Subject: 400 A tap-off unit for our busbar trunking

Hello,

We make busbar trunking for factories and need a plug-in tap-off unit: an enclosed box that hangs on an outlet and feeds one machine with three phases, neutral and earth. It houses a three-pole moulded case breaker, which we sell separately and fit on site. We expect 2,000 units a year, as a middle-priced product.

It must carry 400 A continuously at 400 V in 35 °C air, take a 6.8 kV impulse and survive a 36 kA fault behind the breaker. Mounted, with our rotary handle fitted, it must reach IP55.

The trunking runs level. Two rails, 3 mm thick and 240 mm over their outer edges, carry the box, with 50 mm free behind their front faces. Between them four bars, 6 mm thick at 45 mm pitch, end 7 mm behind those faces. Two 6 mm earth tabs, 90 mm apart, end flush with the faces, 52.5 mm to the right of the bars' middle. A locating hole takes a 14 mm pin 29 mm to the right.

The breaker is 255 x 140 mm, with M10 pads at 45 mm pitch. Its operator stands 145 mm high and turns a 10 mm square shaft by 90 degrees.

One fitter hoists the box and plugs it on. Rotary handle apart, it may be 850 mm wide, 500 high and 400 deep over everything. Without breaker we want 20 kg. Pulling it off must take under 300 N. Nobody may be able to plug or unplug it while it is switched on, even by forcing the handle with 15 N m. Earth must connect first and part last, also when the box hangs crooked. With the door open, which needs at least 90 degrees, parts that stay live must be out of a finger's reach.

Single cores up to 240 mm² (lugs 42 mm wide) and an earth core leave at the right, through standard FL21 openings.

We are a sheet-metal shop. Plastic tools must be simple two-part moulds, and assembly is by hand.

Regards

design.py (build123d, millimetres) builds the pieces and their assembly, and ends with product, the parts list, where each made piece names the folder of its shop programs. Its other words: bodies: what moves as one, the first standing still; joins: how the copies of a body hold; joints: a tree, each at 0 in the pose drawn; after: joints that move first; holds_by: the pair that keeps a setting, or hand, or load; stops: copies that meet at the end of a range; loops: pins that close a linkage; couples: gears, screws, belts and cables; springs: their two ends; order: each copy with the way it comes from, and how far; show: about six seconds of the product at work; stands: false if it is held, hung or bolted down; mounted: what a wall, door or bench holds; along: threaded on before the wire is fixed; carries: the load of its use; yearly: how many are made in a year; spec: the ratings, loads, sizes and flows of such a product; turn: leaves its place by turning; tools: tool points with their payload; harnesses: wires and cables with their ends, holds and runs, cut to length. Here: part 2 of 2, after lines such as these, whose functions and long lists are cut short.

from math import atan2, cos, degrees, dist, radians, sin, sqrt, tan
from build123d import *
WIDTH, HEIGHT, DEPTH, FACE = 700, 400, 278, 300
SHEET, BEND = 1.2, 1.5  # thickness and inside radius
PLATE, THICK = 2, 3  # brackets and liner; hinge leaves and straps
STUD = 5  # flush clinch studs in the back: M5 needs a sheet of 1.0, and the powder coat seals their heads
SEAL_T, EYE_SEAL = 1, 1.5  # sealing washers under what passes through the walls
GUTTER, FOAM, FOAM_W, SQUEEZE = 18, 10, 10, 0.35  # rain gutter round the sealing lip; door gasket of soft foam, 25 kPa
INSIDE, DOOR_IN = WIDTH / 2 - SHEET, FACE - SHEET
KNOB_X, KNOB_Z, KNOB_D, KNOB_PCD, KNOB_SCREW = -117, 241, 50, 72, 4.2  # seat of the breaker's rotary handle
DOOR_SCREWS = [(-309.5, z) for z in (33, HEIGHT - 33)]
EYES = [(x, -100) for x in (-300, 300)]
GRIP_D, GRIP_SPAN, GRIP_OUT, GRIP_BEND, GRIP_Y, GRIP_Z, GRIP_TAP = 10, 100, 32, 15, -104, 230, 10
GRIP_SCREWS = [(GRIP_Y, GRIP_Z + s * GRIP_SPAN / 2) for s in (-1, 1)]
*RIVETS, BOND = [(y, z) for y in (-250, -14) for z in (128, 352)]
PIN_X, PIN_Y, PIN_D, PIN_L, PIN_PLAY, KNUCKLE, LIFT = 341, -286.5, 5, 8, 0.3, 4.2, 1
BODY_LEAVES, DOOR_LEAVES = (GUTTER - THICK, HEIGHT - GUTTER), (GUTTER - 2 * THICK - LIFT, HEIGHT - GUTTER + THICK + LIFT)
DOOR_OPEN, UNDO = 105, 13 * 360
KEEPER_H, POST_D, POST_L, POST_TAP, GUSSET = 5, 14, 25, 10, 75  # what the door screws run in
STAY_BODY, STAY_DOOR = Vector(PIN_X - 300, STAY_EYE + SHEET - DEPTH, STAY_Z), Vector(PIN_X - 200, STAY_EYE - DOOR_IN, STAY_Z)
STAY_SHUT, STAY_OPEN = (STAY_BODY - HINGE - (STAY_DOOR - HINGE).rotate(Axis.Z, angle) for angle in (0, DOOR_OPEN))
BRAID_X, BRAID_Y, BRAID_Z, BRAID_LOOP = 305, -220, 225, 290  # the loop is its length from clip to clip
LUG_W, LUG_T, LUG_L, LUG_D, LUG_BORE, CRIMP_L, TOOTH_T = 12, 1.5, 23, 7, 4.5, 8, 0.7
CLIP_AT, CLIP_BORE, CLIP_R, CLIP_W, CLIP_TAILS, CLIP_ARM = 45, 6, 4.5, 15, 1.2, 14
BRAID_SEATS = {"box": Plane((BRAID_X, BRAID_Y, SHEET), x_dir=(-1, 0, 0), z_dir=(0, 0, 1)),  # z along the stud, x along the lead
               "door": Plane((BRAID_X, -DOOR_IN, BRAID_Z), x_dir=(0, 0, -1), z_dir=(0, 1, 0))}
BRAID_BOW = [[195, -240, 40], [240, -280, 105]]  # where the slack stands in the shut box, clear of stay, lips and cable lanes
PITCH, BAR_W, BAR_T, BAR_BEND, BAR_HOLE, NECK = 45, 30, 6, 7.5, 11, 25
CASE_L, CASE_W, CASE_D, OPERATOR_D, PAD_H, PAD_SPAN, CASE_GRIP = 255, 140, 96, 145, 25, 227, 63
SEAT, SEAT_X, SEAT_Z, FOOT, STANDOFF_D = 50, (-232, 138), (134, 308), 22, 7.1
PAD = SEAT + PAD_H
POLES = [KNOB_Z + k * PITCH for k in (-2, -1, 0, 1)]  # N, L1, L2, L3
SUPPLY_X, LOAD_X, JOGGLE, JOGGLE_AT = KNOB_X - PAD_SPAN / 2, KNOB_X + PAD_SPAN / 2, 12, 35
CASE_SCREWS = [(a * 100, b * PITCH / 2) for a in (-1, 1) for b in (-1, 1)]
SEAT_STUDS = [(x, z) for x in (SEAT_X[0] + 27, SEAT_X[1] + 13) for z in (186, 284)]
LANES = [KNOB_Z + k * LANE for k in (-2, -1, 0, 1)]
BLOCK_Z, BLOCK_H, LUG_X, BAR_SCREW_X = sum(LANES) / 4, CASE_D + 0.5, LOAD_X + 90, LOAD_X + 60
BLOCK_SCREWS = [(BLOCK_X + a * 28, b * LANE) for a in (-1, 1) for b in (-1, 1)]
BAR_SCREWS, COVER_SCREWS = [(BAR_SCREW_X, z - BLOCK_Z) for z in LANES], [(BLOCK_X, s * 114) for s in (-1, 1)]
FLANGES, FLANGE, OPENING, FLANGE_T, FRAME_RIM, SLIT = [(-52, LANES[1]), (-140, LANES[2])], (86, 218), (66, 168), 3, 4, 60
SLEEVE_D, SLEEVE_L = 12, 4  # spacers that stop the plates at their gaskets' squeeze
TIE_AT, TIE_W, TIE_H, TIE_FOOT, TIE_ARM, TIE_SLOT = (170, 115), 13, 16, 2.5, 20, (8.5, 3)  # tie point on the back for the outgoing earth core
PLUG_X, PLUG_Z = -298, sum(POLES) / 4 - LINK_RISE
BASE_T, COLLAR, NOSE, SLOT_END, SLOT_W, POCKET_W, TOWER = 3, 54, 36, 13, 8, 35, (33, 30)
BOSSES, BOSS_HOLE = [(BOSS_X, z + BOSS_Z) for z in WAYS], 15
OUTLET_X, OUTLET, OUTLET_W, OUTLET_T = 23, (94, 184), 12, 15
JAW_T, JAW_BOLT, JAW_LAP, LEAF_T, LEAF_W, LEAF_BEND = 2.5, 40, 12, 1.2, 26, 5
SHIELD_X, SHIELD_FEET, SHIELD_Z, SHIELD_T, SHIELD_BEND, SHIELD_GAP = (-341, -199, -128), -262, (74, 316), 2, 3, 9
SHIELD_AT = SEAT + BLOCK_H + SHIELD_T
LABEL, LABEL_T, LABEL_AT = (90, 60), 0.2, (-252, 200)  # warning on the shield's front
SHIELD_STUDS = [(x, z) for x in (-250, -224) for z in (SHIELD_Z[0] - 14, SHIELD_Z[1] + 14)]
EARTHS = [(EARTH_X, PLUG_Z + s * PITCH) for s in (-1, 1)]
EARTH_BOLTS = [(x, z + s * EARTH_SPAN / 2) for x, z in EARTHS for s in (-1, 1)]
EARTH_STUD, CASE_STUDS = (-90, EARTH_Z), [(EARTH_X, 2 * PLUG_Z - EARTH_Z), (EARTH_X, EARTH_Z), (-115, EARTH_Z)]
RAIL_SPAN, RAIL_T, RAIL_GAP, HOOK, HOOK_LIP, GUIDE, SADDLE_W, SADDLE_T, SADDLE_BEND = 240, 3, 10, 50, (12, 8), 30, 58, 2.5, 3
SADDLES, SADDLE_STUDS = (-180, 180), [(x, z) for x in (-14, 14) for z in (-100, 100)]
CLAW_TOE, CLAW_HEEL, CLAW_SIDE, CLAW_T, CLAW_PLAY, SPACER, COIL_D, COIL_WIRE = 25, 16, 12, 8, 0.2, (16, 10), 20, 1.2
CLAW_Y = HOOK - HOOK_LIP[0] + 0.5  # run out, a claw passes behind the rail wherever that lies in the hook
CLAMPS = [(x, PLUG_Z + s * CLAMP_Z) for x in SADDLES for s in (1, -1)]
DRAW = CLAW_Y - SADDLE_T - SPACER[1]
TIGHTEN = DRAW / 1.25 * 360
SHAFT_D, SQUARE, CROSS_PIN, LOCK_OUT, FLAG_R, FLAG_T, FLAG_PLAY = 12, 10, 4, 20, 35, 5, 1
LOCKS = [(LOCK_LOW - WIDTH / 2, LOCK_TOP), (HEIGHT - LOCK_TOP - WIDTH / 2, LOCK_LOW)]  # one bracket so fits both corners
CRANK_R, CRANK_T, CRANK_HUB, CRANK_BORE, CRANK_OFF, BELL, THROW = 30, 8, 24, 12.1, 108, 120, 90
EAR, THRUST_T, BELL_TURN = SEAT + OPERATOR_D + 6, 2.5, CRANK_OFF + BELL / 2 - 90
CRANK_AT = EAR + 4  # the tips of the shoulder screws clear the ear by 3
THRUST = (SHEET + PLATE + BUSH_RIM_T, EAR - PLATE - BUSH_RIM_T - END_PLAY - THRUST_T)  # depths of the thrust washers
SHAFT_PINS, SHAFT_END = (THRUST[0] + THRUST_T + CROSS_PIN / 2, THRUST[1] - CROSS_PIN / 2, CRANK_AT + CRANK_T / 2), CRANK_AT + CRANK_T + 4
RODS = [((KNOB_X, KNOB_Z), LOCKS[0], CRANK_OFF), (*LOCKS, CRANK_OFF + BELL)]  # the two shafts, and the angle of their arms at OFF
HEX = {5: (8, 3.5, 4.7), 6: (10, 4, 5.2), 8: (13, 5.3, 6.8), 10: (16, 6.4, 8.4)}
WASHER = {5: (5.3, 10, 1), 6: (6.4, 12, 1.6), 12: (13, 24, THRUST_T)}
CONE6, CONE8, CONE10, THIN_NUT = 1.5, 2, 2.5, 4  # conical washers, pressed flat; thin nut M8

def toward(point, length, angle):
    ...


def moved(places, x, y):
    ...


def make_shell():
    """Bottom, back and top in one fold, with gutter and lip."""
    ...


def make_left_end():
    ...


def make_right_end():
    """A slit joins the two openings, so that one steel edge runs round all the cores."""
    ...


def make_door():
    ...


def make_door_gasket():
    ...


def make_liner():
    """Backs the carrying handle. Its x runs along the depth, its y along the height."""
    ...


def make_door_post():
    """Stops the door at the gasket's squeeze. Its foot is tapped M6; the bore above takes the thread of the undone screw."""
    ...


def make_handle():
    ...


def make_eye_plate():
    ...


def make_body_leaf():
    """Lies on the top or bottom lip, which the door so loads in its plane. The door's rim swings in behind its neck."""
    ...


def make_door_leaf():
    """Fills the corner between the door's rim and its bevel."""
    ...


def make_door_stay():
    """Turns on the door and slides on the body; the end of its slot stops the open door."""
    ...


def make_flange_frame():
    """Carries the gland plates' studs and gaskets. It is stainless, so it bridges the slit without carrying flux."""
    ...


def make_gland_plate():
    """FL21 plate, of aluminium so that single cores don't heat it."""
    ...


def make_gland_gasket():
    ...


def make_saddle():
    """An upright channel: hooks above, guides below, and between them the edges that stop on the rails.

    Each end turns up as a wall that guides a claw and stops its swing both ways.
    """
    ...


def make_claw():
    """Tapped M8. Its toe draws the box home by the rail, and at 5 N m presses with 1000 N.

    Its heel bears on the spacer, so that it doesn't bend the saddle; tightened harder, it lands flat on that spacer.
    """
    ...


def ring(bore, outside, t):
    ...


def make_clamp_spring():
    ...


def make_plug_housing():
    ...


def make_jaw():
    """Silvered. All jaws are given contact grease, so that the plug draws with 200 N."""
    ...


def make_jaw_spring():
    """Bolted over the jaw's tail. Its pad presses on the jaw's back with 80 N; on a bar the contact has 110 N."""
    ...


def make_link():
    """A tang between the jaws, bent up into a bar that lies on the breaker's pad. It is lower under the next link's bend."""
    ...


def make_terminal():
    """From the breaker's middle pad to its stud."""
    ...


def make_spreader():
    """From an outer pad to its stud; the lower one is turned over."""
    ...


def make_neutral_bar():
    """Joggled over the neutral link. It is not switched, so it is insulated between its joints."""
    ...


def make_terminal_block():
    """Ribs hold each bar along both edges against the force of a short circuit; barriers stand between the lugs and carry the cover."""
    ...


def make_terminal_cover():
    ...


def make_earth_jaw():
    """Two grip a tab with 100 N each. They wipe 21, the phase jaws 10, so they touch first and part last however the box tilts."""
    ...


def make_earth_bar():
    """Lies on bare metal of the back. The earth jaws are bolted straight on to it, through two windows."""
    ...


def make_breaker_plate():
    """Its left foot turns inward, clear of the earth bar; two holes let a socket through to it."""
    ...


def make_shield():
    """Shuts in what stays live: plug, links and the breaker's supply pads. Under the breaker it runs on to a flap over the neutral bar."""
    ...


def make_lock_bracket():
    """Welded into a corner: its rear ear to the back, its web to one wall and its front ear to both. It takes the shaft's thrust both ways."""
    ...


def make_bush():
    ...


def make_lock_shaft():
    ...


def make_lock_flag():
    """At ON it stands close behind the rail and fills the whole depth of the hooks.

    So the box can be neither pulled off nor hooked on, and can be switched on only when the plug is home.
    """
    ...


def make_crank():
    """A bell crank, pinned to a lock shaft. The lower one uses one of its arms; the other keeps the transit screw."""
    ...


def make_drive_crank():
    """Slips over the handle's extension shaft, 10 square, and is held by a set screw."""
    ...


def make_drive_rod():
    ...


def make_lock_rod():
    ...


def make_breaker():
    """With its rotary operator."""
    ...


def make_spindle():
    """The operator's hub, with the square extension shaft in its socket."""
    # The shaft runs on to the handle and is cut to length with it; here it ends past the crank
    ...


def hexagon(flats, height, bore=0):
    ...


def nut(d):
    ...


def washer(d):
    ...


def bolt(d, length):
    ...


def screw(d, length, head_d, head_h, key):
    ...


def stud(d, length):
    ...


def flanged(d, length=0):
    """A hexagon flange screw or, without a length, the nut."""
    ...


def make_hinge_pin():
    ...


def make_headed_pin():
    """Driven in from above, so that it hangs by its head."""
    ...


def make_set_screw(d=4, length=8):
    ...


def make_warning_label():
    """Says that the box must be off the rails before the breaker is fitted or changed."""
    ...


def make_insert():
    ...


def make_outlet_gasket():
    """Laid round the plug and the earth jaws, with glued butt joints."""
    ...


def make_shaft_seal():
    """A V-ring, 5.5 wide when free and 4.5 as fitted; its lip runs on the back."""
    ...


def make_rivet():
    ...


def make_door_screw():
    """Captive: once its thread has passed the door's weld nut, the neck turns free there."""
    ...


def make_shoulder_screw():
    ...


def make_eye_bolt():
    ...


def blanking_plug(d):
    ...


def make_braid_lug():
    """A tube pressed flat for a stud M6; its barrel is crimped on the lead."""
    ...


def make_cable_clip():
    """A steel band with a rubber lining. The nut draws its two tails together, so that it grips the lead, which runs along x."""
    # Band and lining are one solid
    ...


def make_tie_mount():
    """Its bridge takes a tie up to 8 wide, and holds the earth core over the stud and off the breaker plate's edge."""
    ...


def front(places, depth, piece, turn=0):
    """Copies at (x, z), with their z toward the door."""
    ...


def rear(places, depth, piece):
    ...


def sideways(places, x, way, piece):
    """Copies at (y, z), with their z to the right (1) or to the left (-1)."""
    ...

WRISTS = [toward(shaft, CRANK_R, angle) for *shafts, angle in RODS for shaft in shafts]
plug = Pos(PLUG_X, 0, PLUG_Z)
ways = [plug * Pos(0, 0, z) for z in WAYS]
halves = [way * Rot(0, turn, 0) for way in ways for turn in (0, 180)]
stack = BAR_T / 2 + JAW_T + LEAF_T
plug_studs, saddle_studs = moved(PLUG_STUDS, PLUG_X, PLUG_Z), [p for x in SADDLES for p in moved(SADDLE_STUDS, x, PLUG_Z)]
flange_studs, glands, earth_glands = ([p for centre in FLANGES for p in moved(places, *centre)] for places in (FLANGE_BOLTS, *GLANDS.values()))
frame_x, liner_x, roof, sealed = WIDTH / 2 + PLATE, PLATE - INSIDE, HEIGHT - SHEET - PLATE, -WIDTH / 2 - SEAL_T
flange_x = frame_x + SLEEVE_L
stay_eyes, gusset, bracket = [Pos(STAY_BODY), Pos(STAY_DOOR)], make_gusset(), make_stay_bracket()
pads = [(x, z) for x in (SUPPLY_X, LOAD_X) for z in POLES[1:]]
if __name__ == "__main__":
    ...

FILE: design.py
    lugs, splice, knob = [(LUG_X, z) for z in LANES], [(SUPPLY_X, POLES[0])], [(KNOB_X, KNOB_Z)]
    bar_screws, cover_screws, block_screws = (moved(places, 0, BLOCK_Z) for places in (BAR_SCREWS, COVER_SCREWS, BLOCK_SCREWS))
    upper, lower = (Pos(x, 0, z) for x, z in LOCKS)
    shafts, slopes = [upper, lower * Rot(0, 180, 0)], [degrees(atan2(b[1] - a[1], b[0] - a[0])) for a, b, angle in RODS]
    bonds = [seat.location for seat in BRAID_SEATS.values()]
    clip_studs = [bond * Pos(CLIP_AT, CLIP_ARM) for bond in bonds]
    jaw, jaw_spring, link, claw, earth_jaw, saddle = make_jaw(), make_jaw_spring(), make_link(), make_claw(), make_earth_jaw(), make_saddle()
    m6, m8, m10, cone6, cone8, cone10 = nut(6), nut(8), nut(10), ring(6.4, 14, CONE6), ring(8.4, 18, CONE8), ring(10.5, 23, CONE10)
    nyloc5, nyloc6, serrated5, serrated8, shoulder = hexagon(HEX[5][0], 6, 5), hexagon(HEX[6][0], 7, 6), flanged(5), flanged(8), make_shoulder_screw()
    bush, lug, toothed, spreader = make_bush(), make_braid_lug(), ring(6.4, 11, TOOTH_T), make_spreader()
    stud5, stud6, tapping, insert = stud(STUD, 15), stud(6, 12), screw(4.8, 19, 9.1, 4, 4), make_insert()
    cross_pin = Rot(90, 0, 0) * Pos(0, 0, -CRANK_HUB / 2) * ring(2.4, CROSS_PIN, CRANK_HUB)
    assembly = Compound(children=[
        Location() * make_shell(),  # Shell-1
        Location() * make_left_end(),  # Left end-1
        Location() * make_right_end(),  # Right end-1
        *sideways([(0, 0)], -INSIDE, 1, make_liner()),  # Liner
        *sideways(RIVETS, -WIDTH / 2, -1, make_rivet()),  # Rivet
        *sideways([BOND], -WIDTH / 2, -1, ring(4.5, 7, SEAL_T)),  # Bonding seal
        *sideways([BOND], sealed, -1, screw(4, 10, 7, 2.8, 2.5)),  # Bonding screw
        *sideways([BOND], liner_x, 1, hexagon(7, 5, 4)),  # Bonding nut
        *front(DOOR_SCREWS[:1], DEPTH - SHEET - PLATE, gusset) + rear(DOOR_SCREWS[1:], DEPTH - SHEET, gusset),  # Gusset
        *front(DOOR_SCREWS, DOOR_IN - KEEPER_H - POST_L, make_door_post()),  # Door post
        *sideways(GRIP_SCREWS, -WIDTH / 2, -1, ring(5.7, 10, SEAL_T)),  # Handle seal
        Pos(sealed, GRIP_Y, GRIP_Z) * make_handle(),  # Handle-1
        *sideways(GRIP_SCREWS, liner_x, 1, flanged(5, 12)),  # Handle screw
        *[Pos(x, y, roof) * make_eye_plate() for x, y in EYES],  # Eye plate
        *[Pos(x, y, HEIGHT) * ring(8.4, 20, EYE_SEAL) for x, y in EYES],  # Eye seal
        *[Pos(x, y, HEIGHT + EYE_SEAL) * make_eye_bolt() for x, y in EYES],  # Eye bolt
        *[Pos(x, y, roof) * Rot(180, 0, 0) * serrated8 for x, y in EYES],  # Eye nut
        *[Pos(PIN_X, PIN_Y, z) * make_body_leaf() for z in BODY_LEAVES],  # Body leaf
        Pos(PIN_X, PIN_Y, BODY_LEAVES[1]) * make_hinge_pin(),  # Hinge pin-1
        Pos(PIN_X, PIN_Y, GUTTER) * make_headed_pin(),  # Headed pin-1
        Pos(PIN_X, PIN_Y, DOOR_LEAVES[1] - LIFT) * ring(5.3, 9, LIFT),  # Hinge washer-1
        Location() * make_door(),  # Door-1
        *[Pos(PIN_X, PIN_Y, z) * make_door_leaf() for z in DOOR_LEAVES],  # Door leaf
        stay_eyes[0] * Rot(0, 180, 0) * bracket,  # Stay bracket-1
        stay_eyes[1] * Pos(0, 0, -PLATE) * bracket,  # Stay bracket-2
        Plane(STAY_DOOR, x_dir=STAY_SHUT).location * Pos(0, 0, 0.5) * make_door_stay(),  # Door stay-1
        *[eye * shoulder for eye in stay_eyes],  # Stay screw
        *[eye * Pos(0, 0, -PLATE) * Rot(180, 0, 0) * nyloc6 for eye in stay_eyes],  # Stay nut
        *rear([(0, HEIGHT / 2)], DOOR_IN, make_door_gasket()),  # Door gasket
        *rear(DOOR_SCREWS, DOOR_IN, hexagon(11, KEEPER_H, 6)),  # Keeper nut
        *front(DOOR_SCREWS, FACE, ring(6.7, 11, SEAL_T)),  # Door screw seal
        *front(DOOR_SCREWS, FACE + SEAL_T, make_door_screw()),  # Door screw
        bonds[0] * stud6,  # Braid stud-1
        bonds[1] * stud6,  # Door stud-1
        *[bond * toothed for bond in bonds],  # Lock washer
        *[bond * Pos(0, 0, TOOTH_T) * lug for bond in bonds],  # Braid lug
        *[bond * Pos(0, 0, TOOTH_T + LUG_T) * cone6 for bond in bonds],  # Braid washer
        *[bond * Pos(0, 0, TOOTH_T + LUG_T + CONE6) * m6 for bond in bonds],  # Braid nut
        *[place * stud6 for place in clip_studs],  # Clip stud
        *[bond * Pos(CLIP_AT, 0) * make_cable_clip() for bond in bonds],  # Cable clip
        *[place * Pos(0, 0, CLIP_TAILS) * cone6 for place in clip_studs],  # Clip washer
        *[place * Pos(0, 0, CLIP_TAILS + CONE6) * m6 for place in clip_studs],  # Clip nut
        *sideways([(0, 0)], WIDTH / 2, 1, make_flange_frame()),  # Flange frame
        *sideways(flange_studs, frame_x, 1, stud(8, 16)),  # Flange stud
        *sideways(flange_studs, frame_x, 1, ring(8.4, SLEEVE_D, SLEEVE_L)),  # Sleeve
        *sideways(FLANGES, frame_x, 1, make_gland_gasket()),  # Gland gasket
        *sideways(FLANGES, flange_x, 1, make_gland_plate()),  # Gland plate
        *sideways(flange_studs, flange_x + FLANGE_T, 1, serrated8),  # Flange nut
        *sideways(glands, flange_x + FLANGE_T, 1, blanking_plug(40)),  # Blanking plug
        *sideways(glands, flange_x, -1, hexagon(50, 7, 40)),  # Plug nut
        *sideways(earth_glands, flange_x + FLANGE_T, 1, blanking_plug(32)),  # Small plug
        *sideways(earth_glands, flange_x, -1, hexagon(41, 7, 32)),  # Small plug nut
        *rear(saddle_studs, SHEET, stud(STUD, 10)),  # Saddle stud
        *[Pos(x, 0, PLUG_Z) * saddle for x in SADDLES],  # Saddle
        *rear(saddle_studs, -SADDLE_T, serrated5),  # Saddle nut
        *front(CLAMPS, SHEET, ring(8.7, 16, SEAL_T)),  # Clamp seal
        *front(CLAMPS, SHEET + SEAL_T, bolt(8, 55)),  # Clamp screw
        *rear(CLAMPS, -SADDLE_T, ring(8.4, *SPACER)),  # Clamp spacer
        *rear(CLAMPS, -SADDLE_T, make_clamp_spring()),  # Clamp spring
        *[front([place], -CLAW_Y - CLAW_T, claw, 180 * k)[0] for k, place in enumerate(CLAMPS)],  # Claw
        *rear(CLAMPS, -CLAW_Y - CLAW_T, hexagon(HEX[8][0], THIN_NUT, 8)),  # End nut
        *[Pos(x, -SHEET, z) * Rot(0, turn, 0) * earth_jaw for x, z in EARTHS for turn in (90, -90)],  # Earth jaw
        *front([(0, 0)], SHEET, make_earth_bar()),  # Earth bar
        *rear(EARTH_BOLTS, SHEET - PLATE, bolt(8, 20)),  # Earth bolt
        *front(EARTH_BOLTS, SHEET + BAR_T, cone8),  # Earth washer
        *front(EARTH_BOLTS, SHEET + BAR_T + CONE8, m8),  # Earth nut
        *front([EARTH_STUD], SHEET, stud(10, 30)),  # Earth stud
        *front([TIE_AT], SHEET, stud6),  # Tie stud
        *front([TIE_AT], SHEET, make_tie_mount()),  # Tie mount
        *front([TIE_AT], SHEET + TIE_FOOT, washer(6)),  # Tie washer
        *front([TIE_AT], SHEET + TIE_FOOT + WASHER[6][2], nyloc6),  # Tie nut
        *front(CASE_STUDS, 0, stud5),  # Case stud
        *front(CASE_STUDS, SHEET + BAR_T, serrated5),  # Case nut
        *front(plug_studs, 0, stud5),  # Housing stud
        plug * make_plug_housing(),  # Plug housing-1
        *front(plug_studs, SHEET + BASE_T, washer(5)),  # Housing washer
        *front(plug_studs, SHEET + BASE_T + WASHER[5][2], nyloc5),  # Housing nut
        *rear([(PLUG_X + OUTLET_X, PLUG_Z)], 0, make_outlet_gasket()),  # Outlet gasket
        *[way * link for way in ways],  # Link
        *[half * jaw for half in halves],  # Jaw
        *[half * jaw_spring for half in halves],  # Jaw spring
        *[way * Pos(0, -JAW_BOLT, stack) * bolt(8, 25) for way in ways],  # Jaw bolt
        *[way * Pos(0, -JAW_BOLT, -stack - CONE8) * cone8 for way in ways],  # Jaw washer
        *[way * Pos(0, -JAW_BOLT, -stack - CONE8 - HEX[8][2]) * m8 for way in ways],  # Jaw nut
        *front(moved(BOSSES, PLUG_X, PLUG_Z), PAD + BAR_T, tapping),  # Link screw
        *front(SEAT_STUDS, 0, stud5),  # Plate stud
        Location() * make_breaker_plate(),  # Breaker plate-1
        *front(SEAT_STUDS, SHEET + PLATE, serrated5),  # Plate nut
        *rear(moved(CASE_SCREWS, KNOB_X, KNOB_Z), SEAT, ring(5, STANDOFF_D, 8)),  # Breaker nut
        *front([(0, BLOCK_Z)], SEAT, make_terminal_block()),  # Terminal block
        *rear(block_screws, SEAT - PLATE, tapping),  # Block screw
        *front(bar_screws, PAD, insert) + front(cover_screws, SEAT + BLOCK_H, insert),  # Insert
        *front(knob, SEAT, make_breaker()),  # Breaker
        *front(knob, SEAT + OPERATOR_D, make_spindle(), CRANK_OFF),  # Spindle
        *front(moved(CASE_SCREWS, KNOB_X, KNOB_Z), SEAT + CASE_GRIP, screw(5, 70, 8.5, 5, 4)),  # Breaker screw
        *front([(0, POLES[2])], PAD, make_terminal()),  # Terminal
        *rear([(0, POLES[1])], PAD + BAR_T, spreader) + front([(0, POLES[3])], PAD, spreader),  # Spreader
        *front([(0, POLES[0])], PAD, make_neutral_bar()),  # Neutral bar
        *front(bar_screws, PAD + BAR_T, bolt(6, 14)),  # Bar screw
        *front(pads, PAD + BAR_T, cone10),  # Pad washer
        *front(pads, PAD + BAR_T + CONE10, screw(10, 25, 16, 10, 8)),  # Pad screw
        *front(splice, PAD + 2 * BAR_T, cone10),  # Neutral washer
        *front(splice, PAD + 2 * BAR_T + CONE10, bolt(10, 25)),  # Neutral bolt
        *rear(splice, PAD, m10),  # Neutral nut
        *front(lugs, PAD, stud(10, 30)),  # Lug stud
        *front(lugs, PAD + BAR_T, cone10) + front([EARTH_STUD], SHEET + BAR_T, cone10),  # Lug washer
        *front(lugs, PAD + BAR_T + CONE10, m10) + front([EARTH_STUD], SHEET + BAR_T + CONE10, m10),  # Lug nut
        *front([(0, BLOCK_Z)], SEAT + BLOCK_H, make_terminal_cover()),  # Terminal cover
        *front(cover_screws, SHIELD_AT, screw(6, 10, 12, 4.6, 4)),  # Cover screw
        *front(SHIELD_STUDS, 0, stud5),  # Shield stud
        Location() * make_shield(),  # Shield-1
        *front(SHIELD_STUDS, SHEET + SHIELD_T, washer(5)),  # Shield washer
        *front(SHIELD_STUDS, SHEET + SHIELD_T + WASHER[5][2], nyloc5),  # Shield nut
        *[corner * make_lock_bracket() for corner in (upper, lower * Rot(0, -90, 0))],  # Lock bracket
        *front(LOCKS, SHEET + PLATE, bush) + rear(LOCKS, EAR - PLATE, bush),  # Bush
        *[copy for depth in THRUST for copy in front(LOCKS, depth, washer(12))],  # Thrust washer
        *rear(LOCKS, 0, make_shaft_seal()),  # Shaft seal
        *[shaft * make_lock_shaft() for shaft in shafts],  # Lock shaft
        *[shaft * make_lock_flag() for shaft in shafts],  # Lock flag
        *front(LOCKS, CRANK_AT, make_crank(), BELL_TURN),  # Crank
        *[copy for depth in SHAFT_PINS for copy in front(LOCKS, depth, cross_pin, BELL_TURN)],  # Cross pin
        *front(knob, CRANK_AT, make_drive_crank(), CRANK_OFF),  # Drive crank
        *front(knob, CRANK_AT + CRANK_T / 2, Pos(-SQUARE / 2 - 8, 0) * Rot(0, -90, 0) * make_set_screw(), CRANK_OFF),  # Set screw
        *front(WRISTS[:1], CRANK_AT + CRANK_T + 0.5, make_drive_rod(), slopes[0]),  # Drive rod
        *front(WRISTS[2:3], CRANK_AT + CRANK_T + 0.5, make_lock_rod(), slopes[1]),  # Lock rod
        *front(WRISTS, CRANK_AT + CRANK_T, shoulder),  # Shoulder screw
        *front([toward(LOCKS[1], CRANK_R, CRANK_OFF)], CRANK_AT + CRANK_T, make_set_screw(6, 30)),  # Transit screw
        *front([LABEL_AT], SHIELD_AT, make_warning_label()),  # Warning label
    ])


def made(name, material, finish, **more):
    return {name: {"folder": name.lower().replace(" ", "_"), "material": material, "finish": finish, **more}}


def bought(what, *names, **more):
    return {name: {"bought": what, **more} for name in names}


def thread(male, d, pitch, z0, z1, x=0, y=0):
    return {"male": male, "d": d, "pitch": pitch, "from": [x, y, z0], "to": [x, y, z1]}


def copies(name, last, first=1):
    return [f"{name}-{k}" for k in range(first, last + 1)]


def joined(many, other, how):
    return [[copy, other, how] for copy in many]


def lug_end(side, lug, on, **more):
    seat = BRAID_SEATS[side]
    mouth = seat.from_local_coords((LUG_L, 0, TOOTH_T + LUG_D / 2))
    return {side: {"on": on, "drawn": lug, "by": "ring M6", "at": list(mouth), "out": list(seat.x_dir), "row": list(seat.z_dir), **more}}


def clip_hold(side, clip):
    seat = BRAID_SEATS[side]
    return {f"{side} clip": {"by": clip, "at": list(seat.from_local_coords((CLIP_AT, 0, CLIP_R))), "along": list(seat.x_dir), "after": clip}}


def put(names, way, travel=40):
    return {"put": [names] if isinstance(names, str) else names, "from": way, "travel": travel}


def led(names, *path):
    return {"put": [names] if isinstance(names, str) else names, "path": list(path)}


def group(name, first, *steps):
    return {"group": name, "steps": [{"put": [first]}, *steps]}


X, Y, Z, NX, NY, NZ = [1, 0, 0], [0, 1, 0], [0, 0, 1], [-1, 0, 0], [0, -1, 0], [0, 0, -1]
FAR, OUT = 360, [0, -360, 0]  # through the door's opening
PIN_LEFT, PIN_RIGHT = (list(Vector(0, 0, length).rotate(Axis.Y, -BELL_TURN)) for length in (22, -50))  # along the cross holes
WHITE, ZINC = "#e6e9e6 paint", "zinc steel"
DC01, DX51, S235, S355, COPPER = "steel DC01", "galvanised steel DX51D", "mild steel S235", "structural steel S355", "copper ETP"
BREAKER = "moulded case circuit breaker 3-pole 400 A 500 V 36 kA with extended rotary operator"
WRIST_AT = [[x, -CRANK_AT - CRANK_T, z] for x, z in WRISTS]
BARS = ["Neutral bar-1", "Spreader-1", "Terminal-1", "Spreader-2"]
BRAID_KIT = ["Lock washer", "Braid lug", "Braid washer", "Braid nut", "Cable clip", "Clip washer", "Clip nut"]  # at each end of the door's lead, as fitted
INNER_STUDS = [*copies("Housing stud", 4), *copies("Plate stud", 4), *copies("Shield stud", 4), *copies("Case stud", 3)]

product = {
    "name": "Busway tap-off unit, 400 A",
    "yearly": 2000,
    "pieces": {
        **made("Shell", DC01, WHITE), **made("Left end", DC01, WHITE), **made("Right end", DC01, WHITE), **made("Door", DC01, WHITE),
        **made("Eye plate", DC01, WHITE), **made("Gusset", DC01, WHITE), **made("Flange frame", "stainless steel 304", WHITE), **made("Lock bracket", S355, WHITE),
        **made("Body leaf", S355, WHITE), **made("Door leaf", S355, WHITE), **made("Stay bracket", DC01, WHITE), **made("Door stay", S235, ZINC),
        **made("Door post", S235, WHITE, threads=[thread(False, 6, 1, 0, POST_TAP)]), **made("Handle", S235, "black paint"),
        **made("Liner", DX51, ZINC), **made("Breaker plate", DX51, ZINC), **made("Gland plate", "aluminium 5052-H32", "aluminium"),
        **made("Door gasket", "foam", "dark grey foam"), **made("Gland gasket", "foam", "black foam"),  # both are soft closed-cell EPDM
        **made("Saddle", S355, ZINC), **made("Claw", S355, ZINC, threads=[thread(False, 8, 1.25, 0, CLAW_T)]), **made("Clamp spring", "stainless steel 304", "stainless steel"),
        **made("Plug housing", "PA6-GF30 V0", "dark grey plastic"), **made("Terminal block", "PA6-GF30 V0", "dark grey plastic"),
        **made("Shield", "PC V0", "clear"), **made("Terminal cover", "PC V0", "clear"),
        **made("Jaw", COPPER, "silver"), **made("Jaw spring", "stainless spring steel 301", "stainless steel"), **made("Earth jaw", "copper CuCr1Zr", "tin"),
        **made("Link", COPPER, "dark red epoxy"), **made("Neutral bar", COPPER, "dark red epoxy"),
        **made("Terminal", COPPER, "tin"), **made("Spreader", COPPER, "tin"), **made("Earth bar", COPPER, "tin"),
        **made("Lock shaft", S355, ZINC), **made("Lock flag", S355, ZINC), **made("Crank", S235, ZINC), **made("Drive crank", S235, "blackened steel"),
        **made("Drive rod", S235, ZINC), **made("Lock rod", S235, ZINC), **made("Bush", "acetal (POM)", "black plastic"),
        **bought(BREAKER, "Breaker", finish="#1b1b1b plastic", material="BMC", grams=6000,
                 threads=[thread(False, 10, 1.5, PAD_H, PAD_H - 20, s * PAD_SPAN / 2, k * PITCH) for s in (-1, 1) for k in (-1, 0, 1)]),
        **bought(BREAKER, "Spindle", finish="blackened steel", material="steel", grams=40),
        **bought("self-adhesive EPDM foam strip 12x15", "Outlet gasket", finish="black foam", material="foam"),
        **bought("DIN 580 eye bolt M8", "Eye bolt", finish="#d5d9d8 paint", material="steel", threads=[thread(True, 8, 1.25, 0, -13)]),
        **bought("DIN 7964 captive slotted hexagon screw M6x35", "Door screw", finish=ZINC, material="steel", threads=[thread(True, 6, 1, -23, -35)]),
        **bought("DIN 923 shoulder screw M6x4 with locking patch", "Shoulder screw", "Stay screw", finish=ZINC, material="steel", threads=[thread(True, 6, 1, 0, -9)]),
        **bought("ISO 4026 set screw M6x30 with locking patch", "Transit screw", finish=ZINC, material="steel", threads=[thread(True, 6, 1, 0, -30)]),
        **bought("printed self-adhesive polycarbonate label 90x60", "Warning label", finish="#f2c400 plastic", material="PC V0"),
        **bought("DIN 7984 low head screw M4x10", "Bonding screw", finish=ZINC, material="steel", threads=[thread(True, 4, 0.7, 0, -10)]),
        **bought("DIN 6921 serrated flange screw M5x12", "Handle screw", finish=ZINC, material="steel", threads=[thread(True, 5, 0.8, 0, -12)]),
        **bought("DIN 6923 serrated flange nut M5", "Saddle nut", "Plate nut", "Case nut", finish=ZINC, material="steel", threads=[thread(False, 5, 0.8, 0, 5)]),
        **bought("DIN 6923 serrated flange nut M8", "Eye nut", "Flange nut", finish=ZINC, material="steel", threads=[thread(False, 8, 1.25, 0, 8)]),
        **bought("DIN 929 weld nut M6", "Keeper nut", finish=WHITE, material="steel", threads=[thread(False, 6, 1, 0, KEEPER_H)]),
        **bought("flangeless weld stud M6x12", "Door stud", "Braid stud", "Clip stud", "Tie stud", finish="copper", material="steel", threads=[thread(True, 6, 1, 1, 12)]),
        **bought("flangeless weld stud M8x16", "Flange stud", finish="stainless steel", material="stainless steel", threads=[thread(True, 8, 1.25, 1, 16)]),
        **bought("ISO 8746 grooved pin with round head 5x10", "Headed pin", finish="stainless steel", material="stainless steel"),
        **bought("DIN 433 washer M5", "Hinge washer", finish="brass", material="brass"),
        **bought("blanking plug M40x1.5 IP68 with its seal", "Blanking plug", finish="light grey plastic", material="PA6", grams=12, threads=[thread(True, 40, 1.5, 0, -11)]),
        **bought("blanking plug M32x1.5 IP68 with its seal", "Small plug", finish="light grey plastic", material="PA6", grams=8, threads=[thread(True, 32, 1.5, 0, -11)]),
        **bought("gland lock nut M40x1.5", "Plug nut", finish="light grey plastic", material="PA6", threads=[thread(False, 40, 1.5, 0, 7)]),
        **bought("gland lock nut M32x1.5", "Small plug nut", finish="light grey plastic", material="PA6", threads=[thread(False, 32, 1.5, 0, 7)]),
        **bought("tinned tubular ring lug M6 for 10 mm2", "Braid lug", finish="tin", material="copper"),
        **bought("DIN 3016 rubber-lined P-clip 6x15, hole M6", "Cable clip", finish=ZINC, material="steel", grams=6),
        **bought("heat-stabilised cable tie mount for ties 8 wide, hole M6", "Tie mount", finish="black plastic", material="PA6"),
        **bought("DIN 6798 serrated lock washer M6", "Lock washer", finish=ZINC, material="steel"),
        **bought("bonded seal washer M4", "Bonding seal", finish=ZINC, material="steel"),
        **bought("bonded seal washer M5", "Handle seal", finish="blackened steel", material="steel"),
        **bought("self-centring bonded seal washer M6", "Door screw seal", finish=ZINC, material="steel"),
        **bought("bonded seal washer M8", "Clamp seal", finish=ZINC, material="steel"),
        **bought("sealing washer 8.4x20x1.5", "Eye seal", finish="#d5d9d8 plastic", material="PA6"),
        **bought("spacer sleeve 12x8.4x4", "Sleeve", finish=ZINC, material="steel"), **bought("spacer sleeve 16x8.4x10", "Clamp spacer", finish=ZINC, material="steel"),
        **bought("V-ring seal VA-12", "Shaft seal", finish="black rubber", material="rubber NBR"),
        **bought("DIN 6796 conical spring washer M6", "Braid washer", "Clip washer", finish=ZINC, material="steel"),
        **bought("DIN 6796 conical spring washer M8", "Jaw washer", "Earth washer", finish=ZINC, material="steel"),
        **bought("DIN 6796 conical spring washer M10", "Pad washer", "Neutral washer", "Lug washer", finish=ZINC, material="steel"),
        **bought("ISO 8752 spring pin 4x24", "Cross pin", finish="blackened steel", material="steel"),
        **bought(f"RIVET 4x{SHEET + PLATE:g}", "Rivet"), **bought("TAPPING 4.8x19", "Link screw", "Block screw"), **bought("STANDOFF M5x8", "Breaker nut"),
        **bought("STUD M5x10", "Saddle stud"), **bought("STUD M5x15", "Housing stud", "Plate stud", "Shield stud", "Case stud"),

        **bought("STUD M10x30", "Earth stud", "Lug stud"), **bought("INSERT M6x10", "Insert"), **bought("ISO2338 5x8", "Hinge pin"),
        **bought("ISO4762 M5x70", "Breaker screw"), **bought("ISO4017 M6x14", "Bar screw"), **bought("ISO4026 M4x8", "Set screw"),  # set with thread locker
        **bought("ISO4017 M8x55", "Clamp screw"), **bought("ISO4035 M8", "End nut"),  # the nut is fixed with high-strength thread locker
        **bought("ISO4017 M8x20", "Earth bolt"), **bought("ISO4017 M8x25", "Jaw bolt"), **bought("ISO7045 M6x10", "Cover screw"),
        **bought("ISO4762 M10x25", "Pad screw"), **bought("ISO4017 M10x25", "Neutral bolt"),
        **bought("ISO10511 M4", "Bonding nut"), **bought("ISO7040 M5", "Housing nut", "Shield nut"), **bought("ISO7040 M6", "Stay nut", "Tie nut"),
        **bought("ISO4032 M6", "Braid nut", "Clip nut"), **bought("ISO4032 M8", "Earth nut", "Jaw nut"), **bought("ISO4032 M10", "Neutral nut", "Lug nut"),
        **bought("ISO7089 M5", "Housing washer", "Shield washer"), **bought("ISO7089 M6", "Tie washer"), **bought("ISO7089 M12", "Thrust washer"),
    },
    "bodies": {
        "frame": ["Shell-1"],
        "door": ["Door-1", "Door gasket-1", "Door stud-1", "Clip stud-2", *[f"{name}-2" for name in BRAID_KIT], "Stay bracket-2", "Stay screw-2", "Stay nut-2",
                 *copies("Door leaf", 2), *copies("Keeper nut", 2), *copies("Door screw seal", 2)],
        "stay": ["Door stay-1"],
        **{f"door screw {k}": [f"Door screw-{k}"] for k in (1, 2)},
        **{f"clamp screw {k}": [f"Clamp screw-{k}", f"End nut-{k}"] for k in range(1, 5)},
        **{f"claw {k}": [f"Claw-{k}"] for k in range(1, 5)},
        "operator": ["Spindle-1", "Drive crank-1", "Set screw-1", "Shoulder screw-1"],
        "drive rod": ["Drive rod-1"],
        "lock rod": ["Lock rod-1"],
        **{f"lock {k}": [*[f"{name}-{k}" for name in ("Lock shaft", "Lock flag", "Shaft seal", "Crank")], *copies("Cross pin", 6, k)[::2], *screws]
           for k, screws in ((1, copies("Shoulder screw", 3, 2)), (2, ["Shoulder screw-4", "Transit screw-1"]))},
    },
    "joins": [
        # Seams and mitres (shut all along), the flange frame (all round), leaves, the upper hinge pin, posts, lock brackets and flags
        # are TIG welded; laps and nuts are resistance welded, the studs M6 and M8 by capacitor discharge; all before coating.
        *joined(["Left end-1", "Right end-1", "Stay bracket-1", *copies("Lock bracket", 2), *copies("Eye plate", 2), *copies("Body leaf", 2), *copies("Gusset", 2)], "Shell-1", "weld"),
        *joined([*copies("Gusset", 2), *copies("Lock bracket", 2)], "Left end-1", "weld"), ["Flange frame-1", "Right end-1", "weld"], ["Hinge pin-1", "Body leaf-2", "weld"],
        *[[f"{a}-{k}", f"{b}-{k}", "weld"] for a, b in (("Door post", "Gusset"), ("Lock flag", "Lock shaft")) for k in (1, 2)],
        *joined([*copies("Door leaf", 2), *copies("Keeper nut", 2), "Stay bracket-2", "Door stud-1", "Clip stud-2"], "Door-1", "weld"),
        *joined(["Braid stud-1", "Clip stud-1", "Tie stud-1"], "Shell-1", "weld"), *joined(copies("Flange stud", 8), "Flange frame-1", "weld"),
        # The studs in back and bars, and the breaker nuts, are self-clinching: the metal flows into their grooves
        *joined([*copies("Saddle stud", 8), *INNER_STUDS], "Shell-1", "press"),
        *[[f"Lug stud-{k}", bar, "press"] for k, bar in enumerate(BARS, 1)], ["Earth stud-1", "Earth bar-1", "press"], *joined(copies("Breaker nut", 4), "Breaker plate-1", "press"),
        *joined(copies("Insert", 6), "Terminal block-1", "press"), ["Headed pin-1", "Body leaf-1", "press"],
        *[[pin, f"Lock shaft-{k}", "press"] for k in (1, 2) for pin in copies("Cross pin", 6, k)[::2]], *[[f"Cross pin-{k + 4}", f"Crank-{k}", "press"] for k in (1, 2)],
        *[[f"Shaft seal-{k}", f"Lock shaft-{k}", "press"] for k in (1, 2)],  # stretched over it
        ["Door gasket-1", "Door-1", "glue"], ["Outlet gasket-1", "Shell-1", "glue"], ["Warning label-1", "Shield-1", "glue"],
    ],
    "joints": [
        {"name": "door", "type": "hinge", "on": "frame", "moves": "door", "at": [PIN_X, PIN_Y, GUTTER], "axis": Z, "range": [0, DOOR_OPEN],
         "after": {"undo 1.turn": UNDO, "undo 2.turn": UNDO}},
        {"name": "stay", "type": "hinge", "on": "door", "moves": "stay", "at": list(STAY_DOOR), "axis": Z},
        *[{"name": f"undo {k}", "type": "turn-slide", "on": "door", "moves": f"door screw {k}", "at": [x, -FACE, z], "axis": NY, "range": {"slide": [0, UNDO / 360], "turn": [0, UNDO]}}
          for k, (x, z) in enumerate(DOOR_SCREWS, 1)],
        *[{"name": f"tighten {k}", "type": "hinge", "on": "frame", "moves": f"clamp screw {k}", "at": [x, 0, z], "axis": Y, "range": [0, TIGHTEN], "after": {f"claw {k}.turn": 90}}
          for k, (x, z) in enumerate(CLAMPS, 1)],
        *[{"name": f"claw {k}", "type": "turn-slide", "on": "frame", "moves": f"claw {k}", "at": [x, CLAW_Y, z], "axis": Y, "range": {"slide": [-DRAW, 0], "turn": [0, 90]},
           "after": {f"claw {k}.turn": 90}}
          for k, (x, z) in enumerate(CLAMPS, 1)],
        {"name": "switch", "type": "hinge", "on": "frame", "moves": "operator", "at": [KNOB_X, -CRANK_AT, KNOB_Z], "axis": Y, "range": [0, THROW], "holds_by": ["Breaker-1", "Spindle-1"]},
        {"name": "drive rod", "type": "hinge", "on": "operator", "moves": "drive rod", "at": WRIST_AT[0], "axis": Y},
        *[{"name": f"lock {k}", "type": "hinge", "on": "frame", "moves": f"lock {k}", "at": [x, -CRANK_AT, z], "axis": Y} for k, (x, z) in enumerate(LOCKS, 1)],
        {"name": "lock rod", "type": "hinge", "on": "lock 1", "moves": "lock rod", "at": WRIST_AT[2], "axis": Y},
    ],
    "loops": [
        {"between": ["drive rod", "lock 1"], "at": WRIST_AT[1], "axis": Y}, {"between": ["lock rod", "lock 2"], "at": WRIST_AT[3], "axis": Y},
        {"between": ["stay", "frame"], "type": "slot", "at": list(STAY_BODY), "axis": Z, "along": list(STAY_SHUT.normalized())},
    ],
    "couples": [
        *[{"follows": f"claw {k}.slide", "drive": f"tighten {k}", "ratio": -1.25 / 360, "between": [f"Claw-{k}", f"Clamp screw-{k}"]} for k in range(1, 5)],
        *[{"follows": f"undo {k}.slide", "drive": f"undo {k}.turn", "ratio": 1 / 360, "between": [f"Door screw-{k}", f"Door post-{k}"]} for k in (1, 2)],
    ],
    "stops": [
        {"joint": "door", "at": 0, "between": ["Keeper nut-1", "Door post-1"]}, {"joint": "door", "at": DOOR_OPEN, "between": ["Door stay-1", "Stay screw-1"]},
        *[{"joint": f"claw {k}.turn", "at": at, "between": [f"Claw-{k}", f"Saddle-{(k + 1) // 2}"]} for k in range(1, 5) for at in (0, 90)],
        *[{"joint": f"claw {k}.slide", "at": 0, "between": [f"Claw-{k}", f"End nut-{k}"]} for k in range(1, 5)],
        *[{"joint": f"claw {k}.slide", "at": -DRAW, "between": [f"Claw-{k}", f"Clamp spacer-{k}"]} for k in range(1, 5)],
    ],
    "springs": [{"copy": f"Clamp spring-{k}", "from": ["frame", [x, SADDLE_T, z]], "to": [f"claw {k}", [x, CLAW_Y, z]]} for k, (x, z) in enumerate(CLAMPS, 1)],
    # The only wire: phases, neutral and earth are bars, and the outgoing cores with their lugs and glands are the installer's.
    # The lead carries no current in service. Its lugs lie on serrated washers on masked, greased spots, and are tightened to 4 N m.
    "harnesses": [{
        "name": "Door earth lead", "after": "Braid lug-2",  # it goes on the door at the bench, and on the box once the door hangs
        "ends": {**lug_end("box", "Braid lug-1", "Braid stud-1", after="Braid lug-1"), **lug_end("door", "Braid lug-2", "Door stud-1")},
        "holds": {**clip_hold("box", "Cable clip-1"), **clip_hold("door", "Cable clip-2")},
        "runs": [["box", CLIP_AT - LUG_L, "box clip", BRAID_LOOP, *BRAID_BOW, "door clip", CLIP_AT - LUG_L, "door"]],
        "wires": [["PE", "box.1", "door.1", "10 mm2 flex green-yellow"]],
    }],
    "order": [
        {"put": ["Shell-1"]},
        put(copies("Saddle stud", 8), NY, FAR), put(INNER_STUDS, Y), led(["Braid stud-1", "Clip stud-1"], [0, 0, 30], OUT), put("Tie stud-1", NY, FAR),
        led(copies("Eye plate", 2), [0, 0, -30], OUT), led("Stay bracket-1", [0, 0, 30], OUT), put(copies("Lock bracket", 2), NX, 100),
        group("right end", "Right end-1", put("Flange frame-1", X), put(copies("Flange stud", 8), X)),
        put("@right end", X), put("Left end-1", NX), put(copies("Body leaf", 2), NY), put("Hinge pin-1", Z),
        led("Gusset-1", [40, 0, 40], OUT), led("Gusset-2", [40, 0, -40], OUT), put(copies("Door post", 2), NY),
        led("Liner-1", [0, 0, -45], [25, 0, 0], OUT), put([*copies("Rivet", 3), "Bonding seal-1", *copies("Handle seal", 2)], NX),
        put(["Bonding screw-1", "Handle-1"], NX), led("Bonding nut-1", [22, 0, 0], [0, 0, -45], OUT), led(copies("Handle screw", 2), [40, 0, 0], OUT),
        put(copies("Eye seal", 2), Z), put(copies("Eye bolt", 2), Z), led(copies("Eye nut", 2), [0, 0, -110], OUT),
        put(copies("Saddle", 2), Y), put(copies("Saddle nut", 8), Y, 60), put(copies("Clamp seal", 4), NY, FAR), put(copies("Clamp screw", 4), NY, FAR),
        *[put(copies(name, 4), Y, 60) for name in ("Clamp spacer", "Clamp spring", "Claw", "End nut")],
        *[step for k, aside, pin in ((1, [0, 0, -40], [PIN_LEFT, [5, 0, -30]]), (2, [50, 0, 0], [PIN_RIGHT])) for step in (
            *[led(f"{name}-{n}", [0, y, 0], aside, OUT) for name in ("Bush", "Thrust washer") for n, y in ((k, -30), (k + 2, 30))],
            group(f"lock {k}", f"Lock shaft-{k}", put(f"Lock flag-{k}", Y), put(f"Shaft seal-{k}", NY, 240)), put(f"@lock {k}", Y, 280),
            led([f"Cross pin-{k}", f"Cross pin-{k + 2}"], *pin, OUT))],
        led("Plug housing-1", [0, -70, 0], [50, 0, 0], OUT), put(copies("Housing washer", 4), NY, FAR), put(copies("Housing nut", 4), NY, FAR),
        group("earth bar", "Earth bar-1", put("Earth stud-1", Y), put(copies("Earth jaw", 4), Y, 60), put(copies("Earth bolt", 4), Y, 80),
              put(copies("Earth washer", 4), NY), put(copies("Earth nut", 4), NY), put("Lug washer-5", NY), put("Lug nut-5", NY)),
        put("@earth bar", NY, FAR), put(copies("Case nut", 3), NY, FAR), *[put(name, NY, FAR) for name in ("Tie mount-1", "Tie washer-1", "Tie nut-1")],
        group("bay", "Breaker plate-1", put(copies("Breaker nut", 4), NY), put("Terminal block-1", NY), put(copies("Block screw", 4), Y, 70), put(copies("Insert", 6), NY, 100)),
        put("@bay", NY, FAR), put(copies("Plate nut", 4), NY, FAR),
        *[step for k in (4, 3, 2, 1) for step in (
            group(f"pole {k}", f"Link-{k}", put(f"Jaw-{2 * k - 1}", Z), put(f"Jaw-{2 * k}", NZ), put(f"Jaw spring-{2 * k - 1}", Z), put(f"Jaw spring-{2 * k}", NZ),
                  put(f"Jaw bolt-{k}", Z, 80), put(f"Jaw washer-{k}", NZ), put(f"Jaw nut-{k}", NZ)),
            led(f"@pole {k}", [0, -180, 0], [10, 0, 0], OUT))],
        put(copies("Link screw", 4), NY, FAR),
        *[group(f"bar {k}", bar, put(f"Lug stud-{k}", Y), put(f"Lug washer-{k}", NY), put(f"Lug nut-{k}", NY)) for k, bar in enumerate(BARS, 1)],
        put("@bar 1", NY, FAR), put("Bar screw-1", NY, FAR), put("Neutral washer-1", NY, FAR), led("Neutral nut-1", [0, 0, -40], OUT), put("Neutral bolt-1", NY, FAR),
        group("linkage", "Lock rod-1", put(copies("Crank", 2), Y), put(copies("Shoulder screw", 4, 3), NY)),
        led("@linkage", [0, -30, 0], [90, 0, 0], OUT), led(copies("Cross pin", 6, 5), PIN_RIGHT, OUT),
        # The breaker is sold apart. On site it slides in under the links; the plug stays as it was set.
        led(["Breaker-1", "Spindle-1"], [31, 0, 0], OUT), put(copies("Breaker screw", 4), NY, FAR),
        *[put(f"@bar {k}", NY, FAR) for k in (2, 3, 4)], put(copies("Bar screw", 4, 2), NY, FAR), put(copies("Pad washer", 6), NY, FAR), put(copies("Pad screw", 6), NY, FAR),
        put("Terminal cover-1", NY, FAR), put(copies("Cover screw", 2), NY, FAR),
        group("shield", "Shield-1", put("Warning label-1", NY)),
        led("@shield", [0, -50, 0], [62, 0, 0], OUT), put(copies("Shield washer", 4), NY, FAR), put(copies("Shield nut", 4), NY, FAR),
        group("drive crank", "Drive crank-1", put("Set screw-1", list(Vector(-1, 0, 0).rotate(Axis.Y, -CRANK_OFF)), 20)), put("@drive crank", NY, FAR),
        # Until the breaker is in, this screw sits in the upper crank, where the drive rod goes, and keeps the flags near ON.
        put("Transit screw-1", NY, FAR),
        led("Drive rod-1", [0, -30, 0], [60, 0, -30], OUT), led(copies("Shoulder screw", 2), [0, -30, 0], [60, 0, -30], OUT),
        put("Hinge washer-1", Z), led("Stay nut-1", [0, 40, 0], [0, 0, 30], OUT),
        group("door", "Door-1", put([*copies("Keeper nut", 2), *copies("Door leaf", 2), "Stay bracket-2", "Door stud-1", "Clip stud-2"], Y), put("Door gasket-1", Y),
              *[put(f"{name}-2", Y) for name in BRAID_KIT], put("Door stay-1", Y), put("Stay screw-2", Z), led("Stay nut-2", [0, 0, -9], [0, 40, 0])),
        # The door is hung on the upper pin and swung in below.
        {**led("@door", [0, 0, 6], [0, -200, 0]), "turn": {"at": [0, PIN_Y + 4.5, DOOR_LEAVES[1]], "axis": NX, "angle": 1.6}},
        led("Headed pin-1", [0, 0, 30], [40, 0, 0]), led("Stay screw-1", [0, 0, 170], [0, 97, 0], [FAR, 0, 0]),
        *[led(f"{name}-1", [0, 0, 200], [0, FLANGES[1][0] - BRAID_Y, 0], [FAR, 0, 0]) for name in BRAID_KIT],
        put(copies("Door screw seal", 2), NY), put(copies("Door screw", 2), NY, 50),
        put("Outlet gasket-1", Y, 60), put(copies("Sleeve", 8), X), put(copies("Gland gasket", 2), X),
        *[step for k in (1, 2) for step in (
            group(f"flange {k}", f"Gland plate-{k}", put([*copies("Blanking plug", 2 * k, 2 * k - 1), f"Small plug-{k}"], X),
                  put([*copies("Plug nut", 2 * k, 2 * k - 1), f"Small plug nut-{k}"], NX)),
            put(f"@flange {k}", X))],
        put(copies("Flange nut", 8), X),
    ],
    "show": [
        {"move": {"undo 1.turn": UNDO, "undo 2.turn": UNDO}, "seconds": 0.6}, {"move": {"door": DOOR_OPEN}, "seconds": 1.4},
        {"move": {f"claw {k}.turn": 90 for k in range(1, 5)}, "seconds": 0.4}, {"move": {f"tighten {k}": TIGHTEN for k in range(1, 5)}, "seconds": 0.6},
        {"move": {"switch": THROW}, "seconds": 0.9}, {"move": {"switch": 0}, "seconds": 0.7},
        {"move": {"door": 0}, "seconds": 1.2}, {"move": {"undo 1.turn": 0, "undo 2.turn": 0}, "seconds": 0.6},
    ],
    "stands": False,
    "mounted": copies("Saddle", 2),
    "carries": [{"on": copies("Eye bolt", 2), "newtons": 500, "way": Z}, {"on": ["Breaker-1"], "newtons": 250}],
    "spec": {
        "volts": 400, "amps": 400, "hz": 50, "ka": 36, "bil_kv": 6.8, "watts_lost": 85, "cooling": "AN",
        "ip": "IP55",  # only on the trunking, and with the rotary handle in the door's three open holes
        "grams": 29500,
        "size": [None, FACE + HOOK, 438],
        # Unplugging by the handle; the door against its stay; the suction of the dust test, the only pressure that the box sees
        "loads": [{"on": "Handle-1", "newtons": 300, "way": NY}, {"joint": "door", "newtons": 50}, {"in": "Door-1", "bar": 0.02}],
        "swap": {"pull": NY, "grip": "Handle-1", "release": ["switch", *[f"tighten {k}" for k in range(1, 5)]], "live": False, "tools": True},
        "mates": [
            *[[f"Lug stud-{k}", "stud M10"] for k in range(1, 5)], ["Earth stud-1", "stud M10"],
            ["Gland plate-1", "gland hole M40"], ["Gland plate-2", "gland hole M40"], ["Gland plate-1", "gland hole M32"],
            ["Flange frame-1", "FL21 opening"], ["Plug housing-1", "trunking outlet, four bars 6 at 45"], ["Saddle-1", "trunking rails 240"],
            ["Earth jaw-1", "trunking earth tab 6"], ["Door-1", "rotary handle hole 50"],
        ],
    },
}
